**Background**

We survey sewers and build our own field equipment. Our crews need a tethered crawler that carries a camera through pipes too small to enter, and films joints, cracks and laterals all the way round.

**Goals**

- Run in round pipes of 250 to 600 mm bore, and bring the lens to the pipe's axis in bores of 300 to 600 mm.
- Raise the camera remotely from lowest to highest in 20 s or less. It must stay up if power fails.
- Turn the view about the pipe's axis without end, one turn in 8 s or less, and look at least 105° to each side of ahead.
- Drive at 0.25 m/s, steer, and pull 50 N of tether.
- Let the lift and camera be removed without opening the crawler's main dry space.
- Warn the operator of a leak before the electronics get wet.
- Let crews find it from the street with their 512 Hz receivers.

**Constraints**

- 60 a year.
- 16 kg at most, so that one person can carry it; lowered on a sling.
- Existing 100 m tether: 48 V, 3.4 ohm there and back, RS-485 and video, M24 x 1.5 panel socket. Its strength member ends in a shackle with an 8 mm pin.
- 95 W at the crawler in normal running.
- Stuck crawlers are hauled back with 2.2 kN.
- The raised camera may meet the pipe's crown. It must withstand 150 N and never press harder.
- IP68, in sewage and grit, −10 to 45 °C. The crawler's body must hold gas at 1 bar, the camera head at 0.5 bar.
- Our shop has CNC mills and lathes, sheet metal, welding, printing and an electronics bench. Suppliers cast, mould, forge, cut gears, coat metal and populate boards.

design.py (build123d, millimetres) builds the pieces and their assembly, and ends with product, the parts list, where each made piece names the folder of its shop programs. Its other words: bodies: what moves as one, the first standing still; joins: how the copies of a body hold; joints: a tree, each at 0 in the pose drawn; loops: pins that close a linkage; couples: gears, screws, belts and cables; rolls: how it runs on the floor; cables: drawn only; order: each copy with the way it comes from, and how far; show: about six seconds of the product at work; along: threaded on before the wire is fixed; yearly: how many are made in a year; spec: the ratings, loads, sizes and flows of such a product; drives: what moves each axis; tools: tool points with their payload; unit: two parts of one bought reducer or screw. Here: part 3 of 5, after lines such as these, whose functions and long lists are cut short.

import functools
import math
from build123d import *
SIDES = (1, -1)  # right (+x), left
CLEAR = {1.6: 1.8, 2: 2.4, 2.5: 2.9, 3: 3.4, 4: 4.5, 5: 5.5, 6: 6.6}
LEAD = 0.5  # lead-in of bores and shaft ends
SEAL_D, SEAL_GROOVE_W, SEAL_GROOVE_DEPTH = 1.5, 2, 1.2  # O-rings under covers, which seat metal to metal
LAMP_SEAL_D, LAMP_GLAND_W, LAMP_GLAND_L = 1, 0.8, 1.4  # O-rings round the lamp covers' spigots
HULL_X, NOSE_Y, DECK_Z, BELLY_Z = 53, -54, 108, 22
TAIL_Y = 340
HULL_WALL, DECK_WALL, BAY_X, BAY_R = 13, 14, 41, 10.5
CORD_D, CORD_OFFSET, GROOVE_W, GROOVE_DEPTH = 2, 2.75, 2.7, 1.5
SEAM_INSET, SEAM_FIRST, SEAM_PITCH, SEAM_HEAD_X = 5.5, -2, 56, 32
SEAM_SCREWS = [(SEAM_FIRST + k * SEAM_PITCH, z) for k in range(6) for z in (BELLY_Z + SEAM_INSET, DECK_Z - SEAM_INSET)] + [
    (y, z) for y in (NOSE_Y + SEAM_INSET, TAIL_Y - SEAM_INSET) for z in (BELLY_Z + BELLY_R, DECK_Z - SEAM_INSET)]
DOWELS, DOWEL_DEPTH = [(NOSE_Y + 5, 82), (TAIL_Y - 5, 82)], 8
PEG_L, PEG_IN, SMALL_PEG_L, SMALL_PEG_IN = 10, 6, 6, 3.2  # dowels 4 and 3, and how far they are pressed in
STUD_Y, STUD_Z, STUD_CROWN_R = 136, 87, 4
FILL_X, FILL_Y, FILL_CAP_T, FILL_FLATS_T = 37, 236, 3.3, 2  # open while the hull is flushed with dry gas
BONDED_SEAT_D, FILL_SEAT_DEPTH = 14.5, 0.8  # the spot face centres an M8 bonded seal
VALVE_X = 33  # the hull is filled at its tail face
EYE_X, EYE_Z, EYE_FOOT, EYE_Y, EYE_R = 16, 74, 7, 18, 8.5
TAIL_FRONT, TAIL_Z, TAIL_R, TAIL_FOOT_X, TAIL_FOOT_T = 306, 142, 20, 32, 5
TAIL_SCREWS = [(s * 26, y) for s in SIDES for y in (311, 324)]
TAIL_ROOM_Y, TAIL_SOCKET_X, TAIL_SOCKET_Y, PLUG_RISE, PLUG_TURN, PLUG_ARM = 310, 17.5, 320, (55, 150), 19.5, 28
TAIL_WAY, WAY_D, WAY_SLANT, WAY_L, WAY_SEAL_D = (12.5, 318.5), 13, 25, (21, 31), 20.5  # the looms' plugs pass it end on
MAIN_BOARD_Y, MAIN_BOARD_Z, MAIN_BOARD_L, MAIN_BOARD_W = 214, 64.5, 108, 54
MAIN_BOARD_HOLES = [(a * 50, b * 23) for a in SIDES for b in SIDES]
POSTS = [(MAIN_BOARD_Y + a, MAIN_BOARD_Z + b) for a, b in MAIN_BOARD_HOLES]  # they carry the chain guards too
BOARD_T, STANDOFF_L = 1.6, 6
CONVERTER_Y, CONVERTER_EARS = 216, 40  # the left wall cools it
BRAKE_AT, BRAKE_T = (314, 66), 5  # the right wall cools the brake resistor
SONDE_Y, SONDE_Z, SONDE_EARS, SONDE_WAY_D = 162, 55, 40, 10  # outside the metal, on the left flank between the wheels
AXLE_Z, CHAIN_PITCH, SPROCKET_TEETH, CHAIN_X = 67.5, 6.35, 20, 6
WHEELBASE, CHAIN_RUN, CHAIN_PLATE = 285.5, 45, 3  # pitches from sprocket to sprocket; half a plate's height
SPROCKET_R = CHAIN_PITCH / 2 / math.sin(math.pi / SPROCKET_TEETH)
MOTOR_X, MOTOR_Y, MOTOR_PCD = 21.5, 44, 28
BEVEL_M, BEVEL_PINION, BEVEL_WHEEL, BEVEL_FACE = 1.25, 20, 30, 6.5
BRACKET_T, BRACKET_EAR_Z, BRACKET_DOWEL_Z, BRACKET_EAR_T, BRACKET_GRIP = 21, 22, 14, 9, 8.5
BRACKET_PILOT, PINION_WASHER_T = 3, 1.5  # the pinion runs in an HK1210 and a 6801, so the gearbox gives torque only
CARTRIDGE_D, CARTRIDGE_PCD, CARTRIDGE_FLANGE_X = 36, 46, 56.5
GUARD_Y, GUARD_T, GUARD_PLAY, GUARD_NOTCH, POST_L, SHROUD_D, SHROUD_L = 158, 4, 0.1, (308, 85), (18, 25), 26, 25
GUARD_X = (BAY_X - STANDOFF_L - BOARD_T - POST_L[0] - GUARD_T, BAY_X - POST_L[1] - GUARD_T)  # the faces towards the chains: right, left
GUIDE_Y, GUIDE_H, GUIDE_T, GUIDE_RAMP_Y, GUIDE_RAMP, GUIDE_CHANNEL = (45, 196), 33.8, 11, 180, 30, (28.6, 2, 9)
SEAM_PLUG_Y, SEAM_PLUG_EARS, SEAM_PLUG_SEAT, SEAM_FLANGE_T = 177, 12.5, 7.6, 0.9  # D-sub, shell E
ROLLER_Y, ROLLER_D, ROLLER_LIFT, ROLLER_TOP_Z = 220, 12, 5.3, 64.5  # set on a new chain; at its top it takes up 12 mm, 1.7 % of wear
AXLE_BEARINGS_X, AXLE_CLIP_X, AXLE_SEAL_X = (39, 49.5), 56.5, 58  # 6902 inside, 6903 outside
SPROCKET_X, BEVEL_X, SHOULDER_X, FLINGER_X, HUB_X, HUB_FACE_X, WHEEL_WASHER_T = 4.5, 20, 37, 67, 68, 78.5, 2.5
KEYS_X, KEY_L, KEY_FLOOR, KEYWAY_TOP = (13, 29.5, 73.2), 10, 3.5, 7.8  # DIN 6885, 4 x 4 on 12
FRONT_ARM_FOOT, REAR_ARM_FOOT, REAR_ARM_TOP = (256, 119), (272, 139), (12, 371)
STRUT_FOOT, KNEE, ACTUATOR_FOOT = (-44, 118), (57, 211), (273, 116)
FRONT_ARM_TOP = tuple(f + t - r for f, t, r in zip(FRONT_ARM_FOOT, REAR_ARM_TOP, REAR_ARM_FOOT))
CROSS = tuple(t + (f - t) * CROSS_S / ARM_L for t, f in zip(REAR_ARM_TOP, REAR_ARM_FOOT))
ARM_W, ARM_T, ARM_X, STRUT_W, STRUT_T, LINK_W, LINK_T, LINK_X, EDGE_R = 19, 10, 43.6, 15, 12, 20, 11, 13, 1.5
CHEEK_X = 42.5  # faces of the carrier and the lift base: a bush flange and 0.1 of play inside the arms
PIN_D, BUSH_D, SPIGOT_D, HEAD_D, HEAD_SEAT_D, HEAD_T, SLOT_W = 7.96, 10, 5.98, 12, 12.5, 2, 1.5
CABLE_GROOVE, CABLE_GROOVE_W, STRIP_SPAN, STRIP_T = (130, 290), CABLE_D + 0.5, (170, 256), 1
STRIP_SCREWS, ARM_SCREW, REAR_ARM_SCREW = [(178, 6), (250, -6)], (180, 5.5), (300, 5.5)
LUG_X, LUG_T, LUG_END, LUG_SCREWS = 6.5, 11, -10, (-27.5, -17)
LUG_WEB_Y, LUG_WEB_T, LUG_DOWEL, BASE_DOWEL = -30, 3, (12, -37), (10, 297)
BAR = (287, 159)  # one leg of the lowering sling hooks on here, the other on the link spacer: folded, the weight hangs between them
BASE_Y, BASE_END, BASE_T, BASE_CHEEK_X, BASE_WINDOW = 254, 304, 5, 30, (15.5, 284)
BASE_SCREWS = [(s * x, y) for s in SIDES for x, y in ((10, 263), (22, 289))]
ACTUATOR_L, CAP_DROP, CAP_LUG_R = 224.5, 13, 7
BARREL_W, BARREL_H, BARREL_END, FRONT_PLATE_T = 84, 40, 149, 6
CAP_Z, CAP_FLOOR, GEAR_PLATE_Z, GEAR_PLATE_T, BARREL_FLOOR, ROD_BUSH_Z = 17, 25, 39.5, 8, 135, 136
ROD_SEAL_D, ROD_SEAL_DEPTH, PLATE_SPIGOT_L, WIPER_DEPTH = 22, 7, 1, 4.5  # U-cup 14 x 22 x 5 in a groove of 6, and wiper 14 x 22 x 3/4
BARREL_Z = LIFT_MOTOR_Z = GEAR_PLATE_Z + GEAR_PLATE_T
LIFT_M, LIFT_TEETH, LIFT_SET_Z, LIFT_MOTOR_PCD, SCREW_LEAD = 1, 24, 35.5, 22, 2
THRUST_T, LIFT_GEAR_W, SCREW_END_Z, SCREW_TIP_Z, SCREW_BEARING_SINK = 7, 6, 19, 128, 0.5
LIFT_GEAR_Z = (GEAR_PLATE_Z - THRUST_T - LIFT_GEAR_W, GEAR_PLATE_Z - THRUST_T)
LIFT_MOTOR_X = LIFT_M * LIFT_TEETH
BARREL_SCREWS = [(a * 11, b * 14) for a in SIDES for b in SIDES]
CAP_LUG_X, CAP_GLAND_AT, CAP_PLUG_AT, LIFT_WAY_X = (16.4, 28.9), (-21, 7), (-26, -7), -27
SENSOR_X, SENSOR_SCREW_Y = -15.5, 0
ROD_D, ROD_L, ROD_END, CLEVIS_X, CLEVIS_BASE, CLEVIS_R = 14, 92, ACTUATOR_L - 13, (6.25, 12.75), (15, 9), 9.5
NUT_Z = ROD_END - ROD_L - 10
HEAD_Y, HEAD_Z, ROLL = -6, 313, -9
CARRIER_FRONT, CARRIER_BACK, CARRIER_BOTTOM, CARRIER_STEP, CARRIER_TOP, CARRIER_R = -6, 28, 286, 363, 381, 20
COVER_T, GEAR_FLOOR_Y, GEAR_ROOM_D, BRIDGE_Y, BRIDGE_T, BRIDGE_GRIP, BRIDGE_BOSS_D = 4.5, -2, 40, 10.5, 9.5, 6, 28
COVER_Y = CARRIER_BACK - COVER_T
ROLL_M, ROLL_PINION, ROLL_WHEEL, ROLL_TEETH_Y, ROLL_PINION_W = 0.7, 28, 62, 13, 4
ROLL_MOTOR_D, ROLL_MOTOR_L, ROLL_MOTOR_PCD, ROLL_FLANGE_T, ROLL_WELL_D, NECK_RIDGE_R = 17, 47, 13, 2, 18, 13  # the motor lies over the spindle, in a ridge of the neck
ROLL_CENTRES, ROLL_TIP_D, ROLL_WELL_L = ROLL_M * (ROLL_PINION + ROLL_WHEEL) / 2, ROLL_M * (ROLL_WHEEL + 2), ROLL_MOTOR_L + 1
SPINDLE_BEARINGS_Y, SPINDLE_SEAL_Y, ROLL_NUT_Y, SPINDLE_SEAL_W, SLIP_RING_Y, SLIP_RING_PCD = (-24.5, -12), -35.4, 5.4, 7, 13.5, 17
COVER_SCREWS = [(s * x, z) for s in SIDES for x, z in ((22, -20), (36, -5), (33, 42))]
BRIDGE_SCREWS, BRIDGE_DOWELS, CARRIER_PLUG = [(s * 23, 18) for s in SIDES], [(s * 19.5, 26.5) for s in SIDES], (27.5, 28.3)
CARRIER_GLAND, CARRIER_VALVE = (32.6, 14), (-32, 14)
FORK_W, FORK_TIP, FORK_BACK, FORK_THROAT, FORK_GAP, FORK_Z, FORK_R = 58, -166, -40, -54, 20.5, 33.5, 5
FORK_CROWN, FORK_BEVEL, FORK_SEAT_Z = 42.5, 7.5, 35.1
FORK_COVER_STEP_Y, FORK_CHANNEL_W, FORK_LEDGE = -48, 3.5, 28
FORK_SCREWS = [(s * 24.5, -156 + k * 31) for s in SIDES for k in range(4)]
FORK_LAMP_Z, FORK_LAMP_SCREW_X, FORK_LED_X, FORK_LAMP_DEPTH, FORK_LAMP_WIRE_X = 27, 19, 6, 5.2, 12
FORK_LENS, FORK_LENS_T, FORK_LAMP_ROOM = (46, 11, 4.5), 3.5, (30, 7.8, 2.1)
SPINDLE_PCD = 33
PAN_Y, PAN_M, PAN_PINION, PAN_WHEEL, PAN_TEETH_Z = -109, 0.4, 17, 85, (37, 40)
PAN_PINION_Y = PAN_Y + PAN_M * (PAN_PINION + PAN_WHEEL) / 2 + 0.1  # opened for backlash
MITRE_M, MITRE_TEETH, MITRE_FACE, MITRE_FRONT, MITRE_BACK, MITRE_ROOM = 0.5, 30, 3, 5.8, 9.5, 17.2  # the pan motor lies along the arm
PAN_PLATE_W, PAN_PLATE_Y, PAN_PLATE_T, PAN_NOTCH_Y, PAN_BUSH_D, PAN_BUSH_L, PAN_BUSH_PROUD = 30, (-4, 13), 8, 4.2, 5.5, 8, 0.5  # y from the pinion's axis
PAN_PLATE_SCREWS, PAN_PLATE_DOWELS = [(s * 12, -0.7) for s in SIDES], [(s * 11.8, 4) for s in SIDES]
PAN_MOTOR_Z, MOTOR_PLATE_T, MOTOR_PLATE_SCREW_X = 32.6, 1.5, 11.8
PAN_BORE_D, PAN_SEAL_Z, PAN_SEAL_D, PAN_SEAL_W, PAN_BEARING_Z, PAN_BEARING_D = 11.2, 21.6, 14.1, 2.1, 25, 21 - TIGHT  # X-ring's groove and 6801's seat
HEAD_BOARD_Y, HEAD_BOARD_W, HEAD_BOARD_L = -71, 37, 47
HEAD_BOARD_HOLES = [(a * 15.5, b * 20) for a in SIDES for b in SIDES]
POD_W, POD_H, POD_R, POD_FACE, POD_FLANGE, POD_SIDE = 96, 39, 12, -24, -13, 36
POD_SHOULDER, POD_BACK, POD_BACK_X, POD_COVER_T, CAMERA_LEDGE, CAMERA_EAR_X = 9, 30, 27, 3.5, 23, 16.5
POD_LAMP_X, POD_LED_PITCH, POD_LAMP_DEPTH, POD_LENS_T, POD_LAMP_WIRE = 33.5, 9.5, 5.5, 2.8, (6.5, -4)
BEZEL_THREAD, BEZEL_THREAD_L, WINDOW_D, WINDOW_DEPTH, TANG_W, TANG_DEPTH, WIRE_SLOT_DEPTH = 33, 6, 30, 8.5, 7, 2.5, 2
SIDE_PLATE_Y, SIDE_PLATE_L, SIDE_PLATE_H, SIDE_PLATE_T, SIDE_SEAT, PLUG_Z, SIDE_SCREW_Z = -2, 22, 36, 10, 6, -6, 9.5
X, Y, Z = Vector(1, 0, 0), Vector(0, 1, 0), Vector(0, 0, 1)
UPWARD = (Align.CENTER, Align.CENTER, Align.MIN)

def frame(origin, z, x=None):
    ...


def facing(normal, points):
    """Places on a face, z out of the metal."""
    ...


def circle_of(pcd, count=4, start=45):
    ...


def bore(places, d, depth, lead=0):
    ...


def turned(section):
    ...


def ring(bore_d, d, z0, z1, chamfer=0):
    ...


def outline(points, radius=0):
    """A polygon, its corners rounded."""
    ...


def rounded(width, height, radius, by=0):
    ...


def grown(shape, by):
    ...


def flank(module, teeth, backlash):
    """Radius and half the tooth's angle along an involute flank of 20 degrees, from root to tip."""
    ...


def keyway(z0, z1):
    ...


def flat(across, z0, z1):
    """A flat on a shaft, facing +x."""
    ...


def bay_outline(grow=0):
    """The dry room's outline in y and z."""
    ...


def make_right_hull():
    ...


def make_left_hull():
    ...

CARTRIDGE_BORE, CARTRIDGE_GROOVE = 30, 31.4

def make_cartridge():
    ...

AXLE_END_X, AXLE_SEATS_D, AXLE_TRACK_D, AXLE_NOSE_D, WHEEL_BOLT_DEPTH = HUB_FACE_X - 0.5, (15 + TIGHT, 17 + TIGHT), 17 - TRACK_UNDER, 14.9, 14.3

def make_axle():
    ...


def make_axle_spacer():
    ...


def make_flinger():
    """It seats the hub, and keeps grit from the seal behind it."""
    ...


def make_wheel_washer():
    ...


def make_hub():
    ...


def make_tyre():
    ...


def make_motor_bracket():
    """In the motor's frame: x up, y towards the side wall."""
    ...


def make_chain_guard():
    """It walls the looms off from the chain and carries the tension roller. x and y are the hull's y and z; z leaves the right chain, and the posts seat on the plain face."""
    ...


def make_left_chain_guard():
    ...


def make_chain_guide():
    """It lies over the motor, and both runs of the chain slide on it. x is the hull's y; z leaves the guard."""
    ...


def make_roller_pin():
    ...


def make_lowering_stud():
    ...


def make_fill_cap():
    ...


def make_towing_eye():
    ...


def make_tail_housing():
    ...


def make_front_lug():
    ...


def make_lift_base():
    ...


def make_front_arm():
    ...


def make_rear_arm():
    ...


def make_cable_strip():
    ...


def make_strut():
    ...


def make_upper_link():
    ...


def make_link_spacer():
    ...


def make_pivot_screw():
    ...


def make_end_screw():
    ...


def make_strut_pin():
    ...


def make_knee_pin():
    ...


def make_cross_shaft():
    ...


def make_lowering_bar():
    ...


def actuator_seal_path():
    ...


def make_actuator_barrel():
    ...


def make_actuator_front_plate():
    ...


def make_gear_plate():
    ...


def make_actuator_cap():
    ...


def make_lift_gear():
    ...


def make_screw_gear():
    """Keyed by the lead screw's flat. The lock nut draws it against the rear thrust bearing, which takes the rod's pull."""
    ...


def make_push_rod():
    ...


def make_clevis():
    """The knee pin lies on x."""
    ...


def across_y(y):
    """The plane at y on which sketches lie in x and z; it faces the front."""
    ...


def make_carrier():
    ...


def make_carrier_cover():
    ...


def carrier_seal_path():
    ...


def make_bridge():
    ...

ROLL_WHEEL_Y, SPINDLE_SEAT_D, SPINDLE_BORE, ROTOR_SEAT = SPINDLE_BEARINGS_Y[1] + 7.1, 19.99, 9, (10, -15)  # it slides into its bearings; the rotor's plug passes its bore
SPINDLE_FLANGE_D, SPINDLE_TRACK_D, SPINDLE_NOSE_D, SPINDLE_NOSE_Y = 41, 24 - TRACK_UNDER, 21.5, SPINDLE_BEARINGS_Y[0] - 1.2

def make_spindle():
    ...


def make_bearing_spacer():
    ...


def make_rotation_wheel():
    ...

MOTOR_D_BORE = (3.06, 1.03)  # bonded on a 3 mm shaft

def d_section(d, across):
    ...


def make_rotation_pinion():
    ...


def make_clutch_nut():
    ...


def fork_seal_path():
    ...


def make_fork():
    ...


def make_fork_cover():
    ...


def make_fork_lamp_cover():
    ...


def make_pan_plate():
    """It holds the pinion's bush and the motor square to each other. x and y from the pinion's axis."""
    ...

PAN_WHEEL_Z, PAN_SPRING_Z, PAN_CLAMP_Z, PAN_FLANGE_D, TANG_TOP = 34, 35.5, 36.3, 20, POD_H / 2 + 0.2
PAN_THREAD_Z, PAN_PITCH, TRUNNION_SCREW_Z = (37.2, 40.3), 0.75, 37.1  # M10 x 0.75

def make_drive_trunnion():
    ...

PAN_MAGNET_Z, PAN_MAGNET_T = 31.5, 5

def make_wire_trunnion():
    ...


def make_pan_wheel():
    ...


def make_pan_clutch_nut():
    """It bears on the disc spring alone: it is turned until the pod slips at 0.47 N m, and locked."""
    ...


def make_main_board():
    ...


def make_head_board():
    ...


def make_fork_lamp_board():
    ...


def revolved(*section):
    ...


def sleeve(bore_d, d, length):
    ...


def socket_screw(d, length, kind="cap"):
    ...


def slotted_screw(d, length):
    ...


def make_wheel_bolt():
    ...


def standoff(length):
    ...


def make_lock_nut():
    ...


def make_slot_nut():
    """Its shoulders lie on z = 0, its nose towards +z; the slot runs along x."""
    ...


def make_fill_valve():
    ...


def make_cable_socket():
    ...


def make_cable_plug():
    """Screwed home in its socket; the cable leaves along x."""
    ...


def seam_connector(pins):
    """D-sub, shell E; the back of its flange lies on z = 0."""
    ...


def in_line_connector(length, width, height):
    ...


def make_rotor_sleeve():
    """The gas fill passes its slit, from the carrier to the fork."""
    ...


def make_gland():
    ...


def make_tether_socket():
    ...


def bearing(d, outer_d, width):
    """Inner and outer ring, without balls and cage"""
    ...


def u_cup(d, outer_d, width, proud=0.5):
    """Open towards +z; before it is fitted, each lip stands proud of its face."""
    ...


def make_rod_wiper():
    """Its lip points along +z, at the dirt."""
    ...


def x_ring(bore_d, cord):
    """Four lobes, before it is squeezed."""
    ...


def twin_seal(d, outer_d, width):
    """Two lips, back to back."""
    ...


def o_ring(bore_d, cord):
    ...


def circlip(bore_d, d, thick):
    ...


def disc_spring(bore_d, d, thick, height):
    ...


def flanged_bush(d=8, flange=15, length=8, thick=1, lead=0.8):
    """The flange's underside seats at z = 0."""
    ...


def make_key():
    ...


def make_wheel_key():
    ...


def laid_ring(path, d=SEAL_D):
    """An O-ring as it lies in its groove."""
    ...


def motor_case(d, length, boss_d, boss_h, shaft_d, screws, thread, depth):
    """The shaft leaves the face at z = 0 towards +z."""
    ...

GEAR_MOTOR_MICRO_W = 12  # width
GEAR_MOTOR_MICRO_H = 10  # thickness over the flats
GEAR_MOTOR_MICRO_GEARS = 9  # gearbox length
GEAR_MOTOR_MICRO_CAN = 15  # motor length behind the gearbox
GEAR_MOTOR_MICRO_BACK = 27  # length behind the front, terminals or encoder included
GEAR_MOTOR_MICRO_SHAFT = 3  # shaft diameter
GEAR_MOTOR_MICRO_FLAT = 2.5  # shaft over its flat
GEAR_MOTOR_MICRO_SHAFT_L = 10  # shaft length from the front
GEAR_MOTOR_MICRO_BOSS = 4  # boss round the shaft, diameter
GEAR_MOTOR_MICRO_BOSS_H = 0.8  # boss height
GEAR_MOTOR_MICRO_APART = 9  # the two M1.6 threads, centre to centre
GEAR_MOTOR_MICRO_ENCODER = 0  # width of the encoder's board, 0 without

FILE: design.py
def make_gear_motor_micro_motor():
    end = -GEAR_MOTOR_MICRO_GEARS - GEAR_MOTOR_MICRO_CAN
    top = Align.CENTER, Align.CENTER, Align.MAX
    with BuildPart() as motor:
        Box(GEAR_MOTOR_MICRO_W, GEAR_MOTOR_MICRO_H, 1.5, align=top)  # front plate
        with Locations((0, 0, -GEAR_MOTOR_MICRO_GEARS + 1)):
            Box(GEAR_MOTOR_MICRO_W, GEAR_MOTOR_MICRO_H, 1, align=top)
        with Locations((GEAR_MOTOR_MICRO_W / 2 - 1.1, 1.1 - GEAR_MOTOR_MICRO_H / 2, -0.5), (1.1 - GEAR_MOTOR_MICRO_W / 2, GEAR_MOTOR_MICRO_H / 2 - 1.1, -0.5)):
            Cylinder(1, GEAR_MOTOR_MICRO_GEARS - 1, align=top)  # posts between the plates
        with Locations((-1.8, -1.8, 0.8 - GEAR_MOTOR_MICRO_GEARS)):
            Cylinder(2.9, 3.2, align=(Align.CENTER, Align.CENTER, Align.MIN))  # a middle gear
        Cylinder(GEAR_MOTOR_MICRO_BOSS / 2, GEAR_MOTOR_MICRO_BOSS_H, align=(Align.CENTER, Align.CENTER, Align.MIN))
        Cylinder(GEAR_MOTOR_MICRO_SHAFT / 2 + 0.03, 4, mode=Mode.SUBTRACT)
        with Locations((-GEAR_MOTOR_MICRO_APART / 2, 0, 0), (GEAR_MOTOR_MICRO_APART / 2, 0, 0)):
            Cylinder(0.8, 4, mode=Mode.SUBTRACT)
        with BuildSketch(Plane.XY.offset(-GEAR_MOTOR_MICRO_GEARS)):
            Circle(GEAR_MOTOR_MICRO_W / 2)
            Rectangle(GEAR_MOTOR_MICRO_W + 1, GEAR_MOTOR_MICRO_H, mode=Mode.INTERSECT)
        extrude(amount=-GEAR_MOTOR_MICRO_CAN)
        with Locations((0, 0, end)):
            Cylinder(2.5, 1, align=top)  # rear bearing
        with Locations((-4, 0, end), (4, 0, end)):
            Box(0.4, 1.8, 3, align=top)  # terminals
        if GEAR_MOTOR_MICRO_ENCODER:
            with Locations((0, 0, end - 2)):
                Box(GEAR_MOTOR_MICRO_ENCODER, GEAR_MOTOR_MICRO_H, 1, align=top)
                Cylinder(0.5, 4, align=top)
            with Locations((0, 0, -GEAR_MOTOR_MICRO_BACK)):
                Cylinder(3.8, 3, align=(Align.CENTER, Align.CENTER, Align.MIN))  # magnet on the motor's rear shaft
    return motor.part


def make_gear_motor_micro_shaft():
    with BuildPart() as shaft:
        with Locations((0, 0, -4.5)):
            Cylinder(GEAR_MOTOR_MICRO_SHAFT / 2, GEAR_MOTOR_MICRO_SHAFT_L + 4.5, align=(Align.CENTER, Align.CENTER, Align.MIN))
        with Locations((0, GEAR_MOTOR_MICRO_FLAT - GEAR_MOTOR_MICRO_SHAFT / 2, GEAR_MOTOR_MICRO_BOSS_H + 0.2)):
            Box(GEAR_MOTOR_MICRO_SHAFT, GEAR_MOTOR_MICRO_SHAFT, GEAR_MOTOR_MICRO_SHAFT_L, align=(Align.CENTER, Align.MIN, Align.MIN), mode=Mode.SUBTRACT)
        with BuildSketch(Plane.XY.offset(-4.5)):
            Circle(3.3)
            with PolarLocations(3.5, 22):
                Rectangle(0.9, 0.5)  # teeth of the last gear
        extrude(amount=2.8)
    return shaft.part


def motor_shaft(d, inside, length, across, cut):
    with BuildPart() as shaft:
        revolve(turned([(0, -inside), (d, -inside), (d, length, 0.3), (0, length)]))
        flat(across, length - cut, length)
    return shaft.part


def bevel_gear(module, face, teeth, mate, front, back):
    """The cones' apex is the origin; front and back: the hub's corners, from the bore outward and back to it."""
    angle, cone = math.atan2(teeth, mate), module * math.hypot(teeth, mate) / 2
    along, outward = Vector(math.sin(angle), 0, math.cos(angle)), Vector(math.cos(angle), 0, -math.sin(angle))
    virtual, inner = teeth / math.cos(angle), 1 - face / cone
    side = [(r * math.cos(a) - module * virtual / 2, r * math.sin(a)) for r, a in flank(module, virtual, 0.32 * module)]
    side[0] = (side[0][0] - 0.32 * module, side[0][1])
    heel = [along * cone + outward * u + Y * v * s for s in SIDES for u, v in side[::s]]
    root = along * (cone - 0.1) - outward * 1.25 * module
    toe = root * (inner + 0.01)
    tooth = Solid.make_loft([Wire.make_polygon([p * k for p in heel]) for k in (inner, 1)], ruled=True)
    with BuildPart(mode=Mode.PRIVATE) as gear:
        revolve(turned([*[(d, z or toe.Z) for d, z in front], (2 * toe.X, toe.Z), (2 * root.X, root.Z), *back]))
        add([tooth.moved(Rot(0, 0, k * 360 / teeth)) for k in range(teeth)])
    return gear.part


def make_bevel_wheel():
    near, far = BEVEL_X - MOTOR_X, SHOULDER_X - MOTOR_X
    with BuildPart() as wheel:
        add(bevel_gear(BEVEL_M, BEVEL_FACE, BEVEL_WHEEL, BEVEL_PINION, [(12, near), (19, near), (19, None)], [(32, far), (12, far)]))
        keyway(near, far)
    return wheel.part


def make_bevel_pinion():
    """Its ground hub is the needles' raceway; its bore has 0.1 of play on the motor's shaft."""
    shoulder, end = MOTOR_Y - BRACKET_T - PINION_WASHER_T, MOTOR_Y - BRACKET_PILOT
    with BuildPart() as gear:
        add(bevel_gear(BEVEL_M, BEVEL_FACE, BEVEL_PINION, BEVEL_WHEEL, [(0, None)], [(20, 20.5), (20, shoulder), (12, shoulder), (12, end, 0.3), (0, end)]))
        extrude(d_section(8.1, 3.05), end, mode=Mode.SUBTRACT)
        bore(facing(Z, [(0, 0, end)]), 8.3, 2.5)
    return gear.part


NEEDLE_BEARING_BORE = 12  # shaft diameter, inside the needles
NEEDLE_BEARING_OD = 16  # outside diameter, once pressed in
NEEDLE_BEARING_L = 10  # width
NEEDLE_BEARING_NEEDLE = 1.5  # needle diameter
NEEDLE_BEARING_N = 22  # needles
NEEDLE_BEARING_WALL = 0.5  # cup wall


def make_needle_bearing_cup():
    with BuildPart() as cup:
        Cylinder(NEEDLE_BEARING_OD / 2, NEEDLE_BEARING_L)
        fillet(cup.edges().filter_by(GeomType.CIRCLE), 0.8 * NEEDLE_BEARING_WALL)  # drawn and rolled over
        Cylinder(NEEDLE_BEARING_OD / 2 - NEEDLE_BEARING_WALL, NEEDLE_BEARING_L - 2 * NEEDLE_BEARING_WALL, mode=Mode.SUBTRACT)
        Cylinder(NEEDLE_BEARING_BORE / 2 + 0.2 * NEEDLE_BEARING_NEEDLE, NEEDLE_BEARING_L, mode=Mode.SUBTRACT)  # the lips keep the cage in
    return Pos(0, 0, NEEDLE_BEARING_L / 2) * cup.part


def make_needle_bearing_needles():
    middle, room = (NEEDLE_BEARING_BORE + NEEDLE_BEARING_NEEDLE) / 2, NEEDLE_BEARING_L - 2 * NEEDLE_BEARING_WALL
    with BuildPart() as needles:
        Cylinder(middle + 0.25 * NEEDLE_BEARING_NEEDLE, room - 0.2)  # the cage
        Cylinder(middle - 0.2 * NEEDLE_BEARING_NEEDLE, room, mode=Mode.SUBTRACT)
        with PolarLocations(middle, NEEDLE_BEARING_N):
            Cylinder(NEEDLE_BEARING_NEEDLE / 2 - 0.01, room - 0.4 * NEEDLE_BEARING_NEEDLE - 0.6)
    return Pos(0, 0, NEEDLE_BEARING_L / 2) * needles.part


def make_mitre_gear():
    with BuildPart() as gear:
        add(bevel_gear(MITRE_M, MITRE_FACE, MITRE_TEETH, MITRE_TEETH, [(0, MITRE_FRONT), (8, MITRE_FRONT), (8, None)], [(11, MITRE_BACK), (0, MITRE_BACK)]))
        extrude(d_section(*MOTOR_D_BORE), MITRE_BACK, mode=Mode.SUBTRACT)
    return gear.part


def make_sprocket():
    with BuildPart() as sprocket:
        tip, face = 2 * SPROCKET_R + 3, 2 * CHAIN_X - SPROCKET_X - 0.1
        revolve(turned([(12, SPROCKET_X), (30, SPROCKET_X), (30, SPROCKET_X + 0.1), (tip, SPROCKET_X + 0.1, 0.6), (tip, face, 0.6), (22, face), (22, BEVEL_X), (12, BEVEL_X)]))
        with BuildSketch(Plane.XY.offset(SPROCKET_X)):
            with PolarLocations(SPROCKET_R, SPROCKET_TEETH):
                Circle(1.7)
                add(outline([(-0.6, -1.55), (2, -2.8), (2, 2.8), (-0.6, 1.55)]))
        extrude(amount=face - SPROCKET_X, mode=Mode.SUBTRACT)
        keyway(SPROCKET_X, BEVEL_X)
    return sprocket.part


LOWER_RUN = [Vector(0, -SPROCKET_R), Vector(GUIDE_RAMP_Y, -GUIDE_H / 2 - CHAIN_PLATE - 0.05), Vector(ROLLER_Y, ROLLER_LIFT - SPROCKET_R), Vector(WHEELBASE, -SPROCKET_R)]


def roller_centre():
    """Its y and z: it touches the plates on both sides of the bend that it makes."""
    a, b = ((p - LOWER_RUN[2]).normalized() for p in LOWER_RUN[1::2])
    centre = LOWER_RUN[2] + (a + b).normalized() * (ROLLER_D / 2 + CHAIN_PLATE) / math.sin(math.radians(a.get_angle(b) / 2))
    return centre.X, AXLE_Z + centre.Y


def make_chain():
    with BuildSketch(mode=Mode.PRIVATE) as loop:
        with BuildLine():
            lower = Polyline(*LOWER_RUN)
            rear = CenterArc((WHEELBASE, 0), SPROCKET_R, -90, 180)
            upper = Line((WHEELBASE, SPROCKET_R), (0, SPROCKET_R))
            front = CenterArc((0, 0), SPROCKET_R, 90, 180)
        make_face()
    pins = [leg @ (k / count) for leg, count in zip((lower, rear, upper, front), (CHAIN_RUN, SPROCKET_TEETH // 2) * 2) for k in range(count)]
    with BuildPart() as chain:
        with BuildSketch():
            with Locations(*pins):
                Circle(1.65)
        extrude(amount=3.95, both=True)
        for z in (1.55, -3.2):
            extrude(Plane.XY.offset(z) * (grown(loop.sketch, CHAIN_PLATE) - grown(loop.sketch, -CHAIN_PLATE)), 1.65, dir=Z)
    return chain.part


SCREW_THREAD_Z, SCREW_STEP_Z = LIFT_GEAR_Z[0] + 0.5, LIFT_GEAR_Z[1] + 0.5  # both stop short, so that the lock nut sets the thrust bearings' play


def make_lead_screw():
    with BuildPart() as screw:
        revolve(turned([(0, SCREW_END_Z), (6, SCREW_END_Z, 0.5), (6, SCREW_STEP_Z), (8, SCREW_STEP_Z, 0.3), (8, LIFT_MOTOR_Z + THRUST_T), (10, LIFT_MOTOR_Z + THRUST_T), (10, SCREW_TIP_Z, 1), (0, SCREW_TIP_Z)]))
        flat(2.5, SCREW_END_Z, SCREW_STEP_Z)
    return screw.part


def make_lead_nut():
    with BuildPart() as nut:  # its step takes a ring magnet, which the sensor reads however it is turned
        revolve(turned([(10.1, 0), (13.95, 0), (13.95, 3), (18, 3), (18, 16, LEAD), (ROD_D, 16), (ROD_D, 10), (10.1, 10)]))
    return nut.part


def make_position_sensor():
    with BuildPart() as sensor:
        Box(8, 8, 78, align=UPWARD)
        bore(facing(-Z, [(0, 0, 0)]), 3, 6)
    return sensor.part


def make_sonde():
    """Its lead comes out of a spigot, with an O-ring, in the hull's wall."""
    d, root = SONDE_WAY_D - 0.05, SONDE_WAY_D - 2 * SEAL_GROOVE_DEPTH
    with BuildPart() as sonde:
        extrude(rounded(2 * SONDE_EARS + 10, 14, 5), 2)
        with Locations((0, 0, 10)):
            Cylinder(9, 2 * SONDE_EARS - 12, rotation=(0, 90, 0))
        revolve(turned([(0, -7), (d, -7, LEAD), (d, -5), (root, -5), (root, -3), (d, -3), (d, 0), (0, 0)]))
        bore(facing(Z, [(s * SONDE_EARS, 0, 2) for s in SIDES]), CLEAR[3], 2)
    return sonde.part

def make_converter():
    with BuildPart() as converter:
        extrude(rounded(2 * CONVERTER_EARS + 10, 14, 5), 2)
        extrude(rounded(2 * CONVERTER_EARS - 14, 46, 3), 19)
        bore(facing(Z, [(s * CONVERTER_EARS, 0, 2) for s in SIDES]), CLEAR[3], 2)
    return converter.part


def make_brake_resistor():
    """TO-247; its leads leave along x."""
    with BuildPart() as resistor:
        extrude(Pos(5, 0) * rounded(21, 16, 0.5), BRAKE_T)
        bore(facing(Z, [(0, 0, BRAKE_T)]), 3.6, BRAKE_T)
    return resistor.part


def make_slip_ring_stator():
    with BuildPart() as stator:
        revolve(turned([(0, 1.2), (22, 1.2), (22, 0), (12.5, 0), (12.5, -19.5), (6.1, -19.5), (6.1, -10), (0, -10)]))
        bore(facing(Z, [(s * SLIP_RING_PCD / 2, 0, 1.2) for s in SIDES]), CLEAR[2], 1.2)
    return stator.part


def make_camera():
    """It looks along -y."""
    with BuildPart() as camera:
        with BuildSketch(across_y(CAMERA_LEDGE + 2)):
            RectangleRounded(20, 20, 3)
        extrude(amount=28)
        with BuildSketch(across_y(CAMERA_LEDGE + 2)):
            RectangleRounded(2 * CAMERA_EAR_X + 6, 12, 3)
        extrude(amount=2)
        with Locations(frame((0, CAMERA_LEDGE - 26, 0), -Y)):
            Cylinder(10, 12, align=UPWARD)
        bore(facing(-Y, [(0, CAMERA_LEDGE - 38, 0)]), 14, 1, lead=1)
        bore(facing(Y, [(s * CAMERA_EAR_X, CAMERA_LEDGE + 2, 0) for s in SIDES]), CLEAR[2.5], 2)
    return camera.part


# ---------------------------------------------------------------- places

def across(x, point, side=1):
    """On a pivot (y, z) at x from the centre plane, z outward."""
    return frame((side * x, *point), X * side, Z)


def both(x, *points):
    return [across(x, p, s) for p in points for s in SIDES]


def inward(x, *points):
    return [place * Rot(180, 0, 0) for place in both(x, *points)]


def link_place(x, start, end, side=1):
    return frame((side * x, *start), X * side, (0, end[0] - start[0], end[1] - start[1]))


def on(place, points, z=0, flip=False):
    return [place * Pos(x, y, z) * Rot(180 * flip, 0, 0) for x, y in points]


def within(place, places):
    return [place * p for p in places]


def point(place, *xyz):
    return [round(v, 3) for v in (place * Pos(*xyz)).position]


def way(place, *xyz):
    return [round(v, 6) for v in (place * Pos(*xyz)).position - place.position]


AXLES = [across(0, (y, AXLE_Z), s) for s in SIDES for y in (0, WHEELBASE)]  # right front, right rear, left front, left rear
GUARDS = [frame((x, 0, 0), X, Y) for x in (GUARD_X[0], -GUARD_X[1] - GUARD_T)]
GUIDES = [frame((s * x, 0, AXLE_Z), -X * s, Y) for s, x in zip(SIDES, GUARD_X)]
ROLLERS = [across(-x, roller_centre(), -s) for s, x in zip(SIDES, GUARD_X)]
SEAM_PLUGS = [guide * Pos(SEAM_PLUG_Y, 0, SEAM_PLUG_SEAT) * Rot(0, 0, turn) for guide, turn in zip(GUIDES, (0, 180))]
MOTORS = [frame((s * MOTOR_X, MOTOR_Y, AXLE_Z), -Y, Z * -s) for s in SIDES]
APEXES = [frame((s * MOTOR_X, 0, AXLE_Z), Y, Z * -s) for s in SIDES]
REAR_ARMS = [link_place(ARM_X + ARM_T / 2, REAR_ARM_TOP, REAR_ARM_FOOT, s) for s in SIDES]
MAIN = frame((BAY_X - STANDOFF_L, MAIN_BOARD_Y, MAIN_BOARD_Z), -X, -Y)
CONVERTER = frame((-BAY_X, CONVERTER_Y, AXLE_Z), X, Y)
BRAKE = frame((BAY_X, *BRAKE_AT), -X, Z)
FILL = Pos(FILL_X, FILL_Y, DECK_Z - FILL_SEAT_DEPTH)
SONDE = frame((-HULL_X, SONDE_Y, SONDE_Z), -X, Y)
ROD_WAY = (Vector(0, *KNEE) - Vector(0, *ACTUATOR_FOOT)).normalized().rotate(Axis.X, math.degrees(math.asin(CAP_DROP / math.dist(ACTUATOR_FOOT, KNEE))))
ACTUATOR = frame(Vector(0, *KNEE) - ROD_WAY * ACTUATOR_L, ROD_WAY, X)
LIFT_MOTOR = ACTUATOR * Pos(LIFT_MOTOR_X, 0, LIFT_MOTOR_Z) * Rot(180, 0, 0)
LIFT_GEARS = [ACTUATOR * Rot(0, 0, 90), ACTUATOR * Pos(LIFT_MOTOR_X, 0, 0) * Rot(0, 0, 90 + 180 / LIFT_TEETH)]
CARRIER = Pos(0, HEAD_Y, HEAD_Z)
CARRIER_AXIS = CARRIER * frame((0, 0, 0), Y, X)
CARRIER_PLUGS = [CARRIER * frame((s * CARRIER_PLUG[0], BRIDGE_Y, CARRIER_PLUG[1]), Y, (-s, 0, 1)) for s in SIDES]  # slip ring, rotation motor
ROLL_MOTOR = CARRIER * frame((0, BRIDGE_Y, ROLL_CENTRES), Y, X)
ROLL_SHAFT = ROLL_MOTOR * Rot(0, 0, 90 + 180 / ROLL_PINION)
FORK = CARRIER * Rot(0, ROLL, 0)
SPINDLE = FORK * frame((0, 0, 0), Y, X)
FORK_ARMS = [FORK, FORK * Rot(0, 180, 0)]
TRUNNIONS = [arm * Pos(0, PAN_Y, 0) for arm in FORK_ARMS]
FORK_LAMPS = [FORK * frame((0, FORK_TIP, s * FORK_LAMP_Z), -Y, X) for s in SIDES]
PAN_DRIVE = FORK * Pos(0, PAN_PINION_Y, 0)
PAN_MOTOR = PAN_DRIVE * frame((0, PAN_PLATE_Y[1] + MOTOR_PLATE_T, PAN_MOTOR_Z), -Y, X)
PAN_SHAFT = PAN_MOTOR * Rot(0, 0, 180 - 180 / MITRE_TEETH)
MITRES = [PAN_DRIVE * frame((0, 0, PAN_MOTOR_Z), Y, -Z) * Rot(0, 0, 180 / MITRE_TEETH), PAN_DRIVE * frame((0, 0, PAN_MOTOR_Z), -Z, Y)]  # on the motor, on the pinion
HEAD_BOARD_PLACE = FORK_ARMS[1] * Pos(0, HEAD_BOARD_Y, FORK_LEDGE)
POD = TRUNNIONS[0]
POD_EYE = POD * frame((0, POD_FACE, 0), -Y, X)
POD_REAR = POD * frame((0, POD_BACK, 0), Y, X)
POD_LAMPS = [POD_EYE * Pos(s * POD_LAMP_X, 0, 0) * Rot(0, 0, 90 - 90 * s) for s in SIDES]
SIDE_PLATES = [POD * frame((s * POD_SIDE, SIDE_PLATE_Y, 0), X * s, Z) for s in SIDES]
SEAL_Z = SEAL_GROOVE_DEPTH / 2
TAIL_SOCKETS = [frame((s * TAIL_SOCKET_X, TAIL_SOCKET_Y, TAIL_Z), X * s, (-Y).rotate(Axis.X, -rise)) for s, rise in zip(SIDES, PLUG_RISE)]  # head, lift
CAP_GLAND = ACTUATOR * Pos(*CAP_GLAND_AT, CAP_Z) * Rot(180, 0, 0)
HEAD_GLAND, HEAD_VALVE = (CARRIER * frame((x, CARRIER_BACK, z), Y, Z) for x, z in (CARRIER_GLAND, CARRIER_VALVE))
FRONT_ARMS = [link_place(ARM_X + ARM_T / 2, FRONT_ARM_TOP, FRONT_ARM_FOOT, s) for s in SIDES]
DRIVE_MOTOR_HOLES, LIFT_MOTOR_HOLES = circle_of(MOTOR_PCD), circle_of(LIFT_MOTOR_PCD, start=0)
ROLL_MOTOR_HOLES, PAN_MOTOR_HOLES = circle_of(ROLL_MOTOR_PCD, 2, 0), circle_of(GEAR_MOTOR_MICRO_APART, 2, 0)


def copies(piece, places):
    return [place * piece for place in places]


def along(places, *zs):
    return [place * Pos(0, 0, z) for place in places for z in zs]


if __name__ == "__main__":
    axle_bearing, wheel_bearing, thin_bearing, spindle_bearing, screw_bearing = (bearing(*size) for size in ((15, 28, 7), (17, 30, 7), (12, 21, 5), (20, 32, 7), (8, 16, 5)))
    peg, small_peg = revolved(*ring(0, 4, 0, PEG_L, 0.4)), revolved(*ring(0, 3, 0, SMALL_PEG_L, 0.3))
    assembly = Compound(children=[
        Location() * make_right_hull(),  # Right hull-1
        Location() * make_left_hull(),  # Left hull-1
        frame(X * GROOVE_DEPTH / 2, X, Y) * laid_ring(bay_outline(CORD_OFFSET), CORD_D),  # Seal cord-1
        *copies(revolved(*ring(0, 4, 0, 14, 0.4)), [across(-7, p) for p in DOWELS]),  # Dowel
        *copies(socket_screw(4, 40), [across(SEAM_HEAD_X, p, -1) for p in SEAM_SCREWS]),  # Seam screw
        *copies(make_cartridge(), AXLES),  # Cartridge
        *copies(o_ring(33.6, 1.5), along(AXLES, 47)),  # Cartridge O-ring
        *copies(socket_screw(3, 10), [p for a in AXLES for p in on(a, circle_of(CARTRIDGE_PCD), CARTRIDGE_FLANGE_X)]),  # Cartridge screw
        *copies(make_axle(), AXLES),  # Axle
        *copies(axle_bearing[0], along(AXLES, AXLE_BEARINGS_X[0])),  # Axle bearing inner ring
        *copies(axle_bearing[1], along(AXLES, AXLE_BEARINGS_X[0])),  # Axle bearing outer ring
        *copies(wheel_bearing[0], along(AXLES, AXLE_BEARINGS_X[1])),  # Wheel bearing inner ring
        *copies(wheel_bearing[1], along(AXLES, AXLE_BEARINGS_X[1])),  # Wheel bearing outer ring
        *copies(circlip(26.5, CARTRIDGE_GROOVE, 1.2), along(AXLES, AXLE_CLIP_X + 0.05)),  # Cartridge circlip
        *copies(twin_seal(AXLE_TRACK_D, CARTRIDGE_BORE, 7), along(AXLES, AXLE_SEAL_X)),  # Axle seal
        *copies(make_key(), along(AXLES, KEYS_X[0])),  # Sprocket key
        *copies(make_key(), along(AXLES[::2], KEYS_X[1])),  # Bevel key
        *copies(make_wheel_key(), [p * Rot(0, 0, turn) for p in along(AXLES, KEYS_X[2]) for turn in (0, 180)]),  # Wheel key
        *copies(make_bevel_wheel(), along(AXLES[::2], MOTOR_X)),  # Bevel wheel
        *copies(make_axle_spacer(), AXLES[1::2]),  # Axle spacer
        *copies(make_sprocket(), AXLES),  # Sprocket
        *copies(circlip(11.5, 15, 1), along(AXLES, SPROCKET_X - 1.05)),  # Axle circlip
        *copies(make_chain(), [frame((s * CHAIN_X, 0, AXLE_Z), X, Y) for s in SIDES]),  # Chain
        GUARDS[0] * make_chain_guard(),  # Chain guard-1
        GUARDS[1] * make_left_chain_guard(),  # Left chain guard-1
        *copies(standoff(POST_L[0]), on(MAIN, MAIN_BOARD_HOLES, BOARD_T)),  # Right guard post
        *copies(standoff(POST_L[1]), [across(-BAY_X, p) for p in POSTS]),  # Left guard post
        *copies(socket_screw(3, 8, "countersunk"), [across(-x, p, -s) for s, x in zip(SIDES, GUARD_X) for p in POSTS]),  # Guard screw
        *copies(sleeve(SHROUD_D - 2, SHROUD_D, SHROUD_L), [axle * Pos(0, 0, x) for axle, x in zip(AXLES[1::2], GUARD_X)]),  # Axle shroud
        *copies(make_chain_guide(), GUIDES),  # Chain guide
        *copies(socket_screw(3, 12, "button"), [p for plug in SEAM_PLUGS for p in on(plug, circle_of(2 * SEAM_PLUG_EARS, 2, 0), SEAM_FLANGE_T)]),  # Guide screw
        SEAM_PLUGS[0] * seam_connector(False),  # Seam socket-1
        SEAM_PLUGS[1] * seam_connector(True),  # Seam plug-1
        *copies(make_slot_nut(), along(ROLLERS, -GUARD_T)),  # Roller nut
        *copies(sleeve(4.3, 12, 1), ROLLERS),  # Roller washer
        *copies(sleeve(8, ROLLER_D, 8), along(ROLLERS, 1.15)),  # Tension roller
        *copies(make_roller_pin(), along(ROLLERS, 1)),  # Roller pin
        *copies(make_motor_bracket(), MOTORS),  # Motor bracket
        *copies(peg, [across(-BAY_X - PEG_IN, (MOTOR_Y - BRACKET_T / 2, AXLE_Z + a * BRACKET_DOWEL_Z), -s) for s in SIDES for a in SIDES]),  # Bracket dowel
        *copies(socket_screw(4, 16), [across(BRACKET_EAR_T - BAY_X, (MOTOR_Y - BRACKET_T / 2, AXLE_Z + a * BRACKET_EAR_Z), -s) for s in SIDES for a in SIDES]),  # Bracket screw
        *copies(motor_case(36, 110.5, 22, 2.5, 8, DRIVE_MOTOR_HOLES, 3, 7), MOTORS),  # Drive motor
        *copies(motor_shaft(8, 33, 20, 3, 15), MOTORS),  # Drive motor shaft
        *copies(socket_screw(3, 14), [p for m in MOTORS for p in on(m, DRIVE_MOTOR_HOLES, BRACKET_GRIP)]),  # Drive motor screw
        *copies(make_bevel_pinion(), APEXES),  # Bevel pinion
        *copies(thin_bearing[0], along(MOTORS, BRACKET_PILOT)),  # Pinion bearing inner ring
        *copies(thin_bearing[1], along(MOTORS, BRACKET_PILOT)),  # Pinion bearing outer ring
        *copies(make_needle_bearing_cup(), along(MOTORS, BRACKET_T - NEEDLE_BEARING_L)),  # Needle bearing cup
        *copies(make_needle_bearing_needles(), along(MOTORS, BRACKET_T - NEEDLE_BEARING_L)),  # Needle bearing needles
        *copies(sleeve(12.2, 24, PINION_WASHER_T), along(MOTORS, BRACKET_T)),  # Pinion thrust washer
        *copies(make_hub(), AXLES),  # Hub
        *copies(make_tyre(), AXLES),  # Tyre
        *copies(make_flinger(), along(AXLES, FLINGER_X)),  # Flinger
        *copies(make_wheel_washer(), along(AXLES, HUB_FACE_X)),  # Wheel washer
        *copies(make_wheel_bolt(), along(AXLES, HUB_FACE_X + WHEEL_WASHER_T)),  # Wheel bolt with thread lock
        *copies(standoff(STANDOFF_L), on(MAIN, MAIN_BOARD_HOLES, -STANDOFF_L)),  # Standoff
        MAIN * make_main_board(),  # Main board-1
        CONVERTER * make_converter(),  # Converter-1
        *copies(socket_screw(3, 8), on(CONVERTER, circle_of(2 * CONVERTER_EARS, 2, 0), 2)),  # Converter screw
        BRAKE * make_brake_resistor(),  # Brake resistor-1
        BRAKE * Pos(0, 0, BRAKE_T) * socket_screw(3, 10),  # Brake resistor screw-1
        SONDE * make_sonde(),  # Sonde-1
        SONDE * Pos(0, 0, -4) * o_ring(SONDE_WAY_D - 2 * SEAL_GROOVE_DEPTH, SEAL_D),  # Sonde O-ring-1
        *copies(socket_screw(3, 8), on(SONDE, circle_of(2 * SONDE_EARS, 2, 0), 2)),  # Sonde screw
        *copies(make_lowering_stud(), both(HULL_X, (STUD_Y, STUD_Z))),  # Lowering stud
        FILL * Pos(0, 0, 1) * make_fill_cap(),  # Fill cap-1
        FILL * sleeve(8.7, 14, 1),  # Fill cap seal-1
        *copies(make_fill_valve(), [frame((VALVE_X, TAIL_Y, EYE_Z), Y, Z), HEAD_VALVE]),  # Fill valve
        Pos(0, TAIL_Y, EYE_Z) * make_towing_eye(),  # Towing eye-1
        *copies(socket_screw(5, 14), facing(Y, [(s * EYE_X, TAIL_Y + EYE_FOOT, EYE_Z) for s in SIDES])),  # Eye screw
        Location() * make_tail_housing(),  # Tail housing-1
        Pos(*TAIL_WAY, DECK_Z + SEAL_Z) * o_ring(WAY_SEAL_D - SEAL_D, SEAL_D),  # Tail O-ring-1
        *copies(socket_screw(4, 12), on(Location(), TAIL_SCREWS, DECK_Z + TAIL_FOOT_T)),  # Tail screw
        frame((0, TAIL_Y, TAIL_Z), Y, X) * make_tether_socket(),  # Tether socket-1
        *copies(make_cable_socket(), TAIL_SOCKETS),  # Cable socket
        *copies(make_cable_plug(), TAIL_SOCKETS),  # Cable plug
        *copies(make_gland(), [CAP_GLAND, HEAD_GLAND]),  # Cable gland
        *copies(peg, [Pos(s * x, y, DECK_Z - PEG_IN) for x, y in (LUG_DOWEL, BASE_DOWEL) for s in SIDES]),  # Deck dowel
        Location() * make_front_lug(),  # Front lug-1
        *copies(socket_screw(4, 12), [Pos(s * (LUG_X + LUG_T / 2), y, STRUT_FOOT[1] - 4) for s in SIDES for y in LUG_SCREWS]),  # Lug screw
        Location() * make_lift_base(),  # Lift base-1
        *copies(socket_screw(5, 12), on(Location(), BASE_SCREWS, DECK_Z + BASE_T)),  # Base screw
        across(0, BAR) * make_lowering_bar(),  # Lowering bar-1
        *copies(make_front_arm(), FRONT_ARMS),  # Front arm
        *copies(socket_screw(3, 8, "set"), [arm * Pos(*ARM_SCREW, ARM_T / 2) for arm in FRONT_ARMS] + [arm * Pos(*REAR_ARM_SCREW, ARM_T / 2) for arm in REAR_ARMS]),  # Arm screw
        *copies(make_rear_arm(), REAR_ARMS),  # Rear arm
        REAR_ARMS[0] * Pos(0, 0, -ARM_T / 2 - STRIP_T) * make_cable_strip(),  # Cable strip-1
        on(REAR_ARMS[0], STRIP_SCREWS, -ARM_T / 2 - STRIP_T, flip=True)[0] * socket_screw(3, 10, "button"),  # Strip screw-1
        on(REAR_ARMS[0], STRIP_SCREWS, -ARM_T / 2 - STRIP_T, flip=True)[1] * socket_screw(3, 6, "button"),  # Short strip screw-1
        *copies(flanged_bush(), inward(ARM_X, FRONT_ARM_FOOT, REAR_ARM_FOOT, FRONT_ARM_TOP, REAR_ARM_TOP) + inward(BASE_CHEEK_X, ACTUATOR_FOOT)),  # Flanged bush
        *copies(make_pivot_screw(), both(CHEEK_X, FRONT_ARM_FOOT, REAR_ARM_FOOT, FRONT_ARM_TOP, REAR_ARM_TOP) + both(CAP_LUG_X[1], ACTUATOR_FOOT)),  # Pivot screw
        link_place(0, STRUT_FOOT, KNEE) * make_strut(),  # Strut-1
        *copies(sleeve(8, BUSH_D, 12), [across(-STRUT_T / 2, p) for p in (STRUT_FOOT, KNEE)]),  # Strut bush
        across(0, STRUT_FOOT) * make_strut_pin(),  # Strut pin-1
        across(0, KNEE) * make_knee_pin(),  # Knee pin-1
        across(0, CROSS) * make_cross_shaft(),  # Cross shaft-1
        *copies(make_upper_link(), [link_place(LINK_X + LINK_T / 2, KNEE, CROSS, s) for s in SIDES]),  # Upper link
        *copies(flanged_bush(10, 18, 10), inward(LINK_X, CROSS)),  # Link bush
        across(0, CROSS) * make_link_spacer(),  # Link spacer-1
        *copies(make_end_screw(), both(LUG_X + LUG_T - HEAD_T, STRUT_FOOT) + both(LINK_X + LINK_T - HEAD_T, KNEE) + both(ARM_X + ARM_T - HEAD_T, CROSS)),  # End screw
        ACTUATOR * make_actuator_barrel(),  # Actuator barrel-1
        ACTUATOR * Pos(0, 0, BARREL_END) * make_actuator_front_plate(),  # Actuator front plate-1
        *copies(slotted_screw(4, 14), [p * Rot(0, 0, 60) for p in on(ACTUATOR, BARREL_SCREWS, BARREL_END + FRONT_PLATE_T)]),  # Front plate screw
        ACTUATOR * make_gear_plate(),  # Gear plate-1
        ACTUATOR * make_actuator_cap(),  # Actuator cap-1
        *copies(laid_ring(actuator_seal_path()), along([ACTUATOR], GEAR_PLATE_Z + SEAL_Z, BARREL_Z - SEAL_Z)),  # Actuator O-ring
        ACTUATOR * Pos(LIFT_WAY_X, 0, GEAR_PLATE_Z) * sleeve(10, 12, GEAR_PLATE_T),  # Wire sleeve-1
        ACTUATOR * Pos(*CAP_PLUG_AT, CAP_FLOOR) * in_line_connector(14, 6, 12),  # Actuator connector-1
        *copies(sleeve(4.5, 7, 1), on(ACTUATOR, BARREL_SCREWS, CAP_Z, flip=True)),  # Actuator screw seal
        *copies(socket_screw(4, 40), on(ACTUATOR, BARREL_SCREWS, CAP_Z - 1, flip=True)),  # Actuator screw
        ACTUATOR * Pos(0, 0, ROD_BUSH_Z) * sleeve(ROD_D, 16, 6),  # Rod bush-1
        ACTUATOR * Pos(0, 0, BARREL_END - ROD_SEAL_DEPTH + 0.5) * u_cup(ROD_D, ROD_SEAL_D, 5),  # Rod seal-1
        ACTUATOR * Pos(0, 0, BARREL_END + FRONT_PLATE_T - WIPER_DEPTH) * make_rod_wiper(),  # Rod wiper-1
        LIFT_MOTOR * motor_case(28, 81, 16, 2, 6, LIFT_MOTOR_HOLES, 3, 5),  # Lift motor-1
        LIFT_GEARS[1] * Pos(0, 0, LIFT_MOTOR_Z) * Rot(180, 0, 0) * motor_shaft(6, 24, 20, 2.5, 12),  # Lift motor shaft-1
        *copies(socket_screw(3, 8), on(LIFT_MOTOR, LIFT_MOTOR_HOLES, GEAR_PLATE_T - 4)),  # Lift motor screw
        LIFT_GEARS[1] * make_lift_gear(),  # Lift gear-1
        LIFT_GEARS[1] * frame((7.5, 0, LIFT_SET_Z), X) * socket_screw(3, 5, "set"),  # Gear set screw-1
        LIFT_GEARS[0] * make_lead_screw(),  # Lead screw-1
        LIFT_GEARS[0] * Pos(0, 0, LIFT_GEAR_Z[0]) * make_screw_gear(),  # Screw gear-1
        LIFT_GEARS[0] * Pos(0, 0, LIFT_GEAR_Z[0]) * Rot(180, 0, 0) * make_lock_nut(),  # Lock nut-1
        ACTUATOR * Pos(0, 0, GEAR_PLATE_Z + SCREW_BEARING_SINK) * screw_bearing[0],  # Screw bearing inner ring-1
        ACTUATOR * Pos(0, 0, GEAR_PLATE_Z + SCREW_BEARING_SINK) * screw_bearing[1],  # Screw bearing outer ring-1
        *copies(sleeve(8.2, 19, THRUST_T / 2), along([ACTUATOR], LIFT_MOTOR_Z, GEAR_PLATE_Z - THRUST_T / 2)),  # Thrust bearing seat
        *copies(sleeve(8, 18.8, THRUST_T / 2), along([ACTUATOR], LIFT_MOTOR_Z + THRUST_T / 2, GEAR_PLATE_Z - THRUST_T)),  # Thrust bearing runner
        ACTUATOR * Pos(0, 0, NUT_Z) * make_lead_nut(),  # Lead nut-1
        ACTUATOR * Pos(0, 0, NUT_Z) * sleeve(14, 18, 3),  # Nut magnet-1
        ACTUATOR * Pos(SENSOR_X, SENSOR_SCREW_Y, LIFT_MOTOR_Z) * make_position_sensor(),  # Position sensor-1
        ACTUATOR * Pos(SENSOR_X, SENSOR_SCREW_Y, GEAR_PLATE_Z + 4) * Rot(180, 0, 0) * socket_screw(3, 8),  # Sensor screw-1
        ACTUATOR * Pos(0, 0, ROD_END - ROD_L) * make_push_rod(),  # Push rod-1
        ACTUATOR * Pos(0, 0, ACTUATOR_L) * make_clevis(),  # Clevis-1
        ACTUATOR * Pos(0, 0, ACTUATOR_L - CLEVIS_BASE[1]) * socket_screw(5, 16, "countersunk"),  # Clevis screw-1
        *copies(sleeve(8, BUSH_D, 6), both(CLEVIS_X[0] + 0.25, KNEE)),  # Clevis bush
        CARRIER * make_carrier(),  # Carrier-1
        CARRIER * make_carrier_cover(),  # Carrier cover-1
        CARRIER * frame((0, COVER_Y + SEAL_Z, 0), -Y, X) * laid_ring(carrier_seal_path()),  # Carrier O-ring-1
        *copies(socket_screw(3, 10, "countersunk"), within(CARRIER, facing(Y, [(x, CARRIER_BACK, z) for x, z in COVER_SCREWS]))),  # Carrier cover screw
        *copies(spindle_bearing[0], along([CARRIER_AXIS], *SPINDLE_BEARINGS_Y)),  # Spindle bearing inner ring
        *copies(spindle_bearing[1], along([CARRIER_AXIS], *SPINDLE_BEARINGS_Y)),  # Spindle bearing outer ring
        CARRIER_AXIS * make_bearing_spacer(),  # Bearing spacer-1
        CARRIER_AXIS * Pos(0, 0, SPINDLE_BEARINGS_Y[0] - 1.25) * circlip(28.5, 33.7, 1.2),  # Neck circlip-1
        CARRIER_AXIS * Pos(0, 0, SPINDLE_SEAL_Y + SPINDLE_SEAL_W) * Rot(180, 0, 0) * twin_seal(SPINDLE_TRACK_D, 35, SPINDLE_SEAL_W),  # Spindle seal-1
        SPINDLE * make_spindle(),  # Spindle-1
        SPINDLE * Pos(0, 0, -42.6) * o_ring(15.6, 1.5),  # Spindle O-ring-1
        *copies(socket_screw(3, 12, "countersunk"), on(SPINDLE, circle_of(SPINDLE_PCD), FORK_BACK + 4)),  # Spindle screw
        CARRIER_AXIS * Rot(0, 0, -90) * make_rotation_wheel(),  # Rotation wheel-1
        *copies(disc_spring(17.3, 27.7, 0.4, 0.6), along([CARRIER_AXIS], 4, 4.4, 4.8)),  # Rotation clutch spring
        CARRIER_AXIS * Pos(0, 0, ROLL_NUT_Y) * make_clutch_nut(),  # Clutch nut-1
        CARRIER * make_bridge(),  # Bridge-1
        *copies(small_peg, within(CARRIER, facing(Y, [(x, BRIDGE_Y - SMALL_PEG_IN, z) for x, z in BRIDGE_DOWELS]))),  # Bridge dowel
        *copies(in_line_connector(14, 5, 6), CARRIER_PLUGS),  # Carrier connector
        *copies(socket_screw(3, 12), within(CARRIER, facing(Y, [(x, BRIDGE_Y + BRIDGE_GRIP, z) for x, z in BRIDGE_SCREWS]))),  # Bridge screw
        ROLL_MOTOR * motor_case(ROLL_MOTOR_D, ROLL_MOTOR_L, 6.98, 1, 3, ROLL_MOTOR_HOLES, 2, 3.5),  # Rotation motor-1
        ROLL_SHAFT * motor_shaft(3, 14, 9, 1, 7),  # Rotation motor shaft-1
        *copies(socket_screw(2, 5, "countersunk"), on(ROLL_MOTOR, ROLL_MOTOR_HOLES, ROLL_FLANGE_T)),  # Rotation motor screw
        ROLL_SHAFT * Pos(0, 0, ROLL_TEETH_Y - BRIDGE_Y) * make_rotation_pinion(),  # Rotation pinion-1
        CARRIER_AXIS * Pos(0, 0, SLIP_RING_Y) * make_slip_ring_stator(),  # Slip ring stator-1
        CARRIER_AXIS * Pos(0, 0, -14) * sleeve(0, 5.95, 17.4),  # Slip ring rotor-1
        SPINDLE * Pos(0, 0, ROTOR_SEAT[1]) * make_rotor_sleeve(),  # Rotor sleeve-1
        *copies(socket_screw(2, 4), on(CARRIER_AXIS, circle_of(SLIP_RING_PCD, 2, 0), SLIP_RING_Y + 1.2)),  # Slip ring screw
        FORK * make_fork(),  # Fork-1
        *copies(make_fork_cover(), FORK_ARMS),  # Fork cover
        *copies(laid_ring(fork_seal_path()), along(FORK_ARMS, FORK_Z - SEAL_Z)),  # Fork O-ring
        *copies(socket_screw(2.5, 8), [p for arm in FORK_ARMS for p in on(arm, FORK_SCREWS, FORK_SEAT_Z)]),  # Fork cover screw
        *copies(make_fork_lamp_board(), along(FORK_LAMPS, -FORK_LAMP_DEPTH)),  # Fork lamp board
        *copies(sleeve(2, 3, 3.5), [p for lamp in FORK_LAMPS for p in on(lamp, circle_of(2 * FORK_LAMP_WIRE_X, 2, 0), -9)]),  # Lamp wire sleeve

        *copies(laid_ring(rounded(*FORK_LAMP_ROOM, LAMP_GLAND_W / 2 - 0.1), LAMP_SEAL_D), along(FORK_LAMPS, -LAMP_GLAND_L / 2)),  # Fork lamp O-ring
        *copies(make_fork_lamp_cover(), FORK_LAMPS),  # Fork lamp cover
        *copies(slotted_screw(2.5, 8), [p * Rot(0, 0, 115) for lamp in FORK_LAMPS for p in on(lamp, circle_of(2 * FORK_LAMP_SCREW_X, 2, 0), FORK_LENS_T)]),  # Fork lamp screw
        HEAD_BOARD_PLACE * make_head_board(),  # Head board-1
        *copies(socket_screw(2, 5), on(HEAD_BOARD_PLACE, HEAD_BOARD_HOLES, BOARD_T)),  # Head board screw
        *copies(x_ring(10.82, 1.78), along(TRUNNIONS, PAN_SEAL_Z)),  # Trunnion seal
        *copies(thin_bearing[0], along(TRUNNIONS, PAN_BEARING_Z)),  # Trunnion bearing inner ring
        *copies(thin_bearing[1], along(TRUNNIONS, PAN_BEARING_Z)),  # Trunnion bearing outer ring
        POD * make_drive_trunnion(),  # Drive trunnion-1
        POD * Pos(0, 0, POD_H / 2 - TANG_DEPTH - 0.4) * o_ring(4, 1),  # Trunnion O-ring-1
        TRUNNIONS[1] * make_wire_trunnion(),  # Wire trunnion-1
        TRUNNIONS[1] * Pos(0, 0, 12.5) * sleeve(3.5, 4.5, 24.5),  # Trunnion sleeve-1
        TRUNNIONS[1] * Pos(0, 0, PAN_MAGNET_Z) * sleeve(10, 15, PAN_MAGNET_T),  # Pan encoder magnet-1
        POD * Rot(0, 0, 90) * make_pan_wheel(),  # Pan wheel-1
        POD * Pos(0, 0, PAN_SPRING_Z) * disc_spring(10.2, 20, 0.5, PAN_CLAMP_Z - PAN_SPRING_Z),  # Pan clutch spring-1
        POD * Pos(0, 0, PAN_CLAMP_Z) * make_pan_clutch_nut(),  # Pan clutch nut-1
        POD * Pos(0, 0, TRUNNION_SCREW_Z) * socket_screw(3, 25),  # Trunnion screw-1
        PAN_DRIVE * make_pan_plate(),  # Pan plate-1
        *copies(small_peg, on(PAN_DRIVE, PAN_PLATE_DOWELS, FORK_LEDGE - SMALL_PEG_IN)),  # Pan plate dowel
        *copies(socket_screw(2.5, 12), on(PAN_DRIVE, PAN_PLATE_SCREWS, FORK_LEDGE + PAN_PLATE_T)),  # Pan plate screw
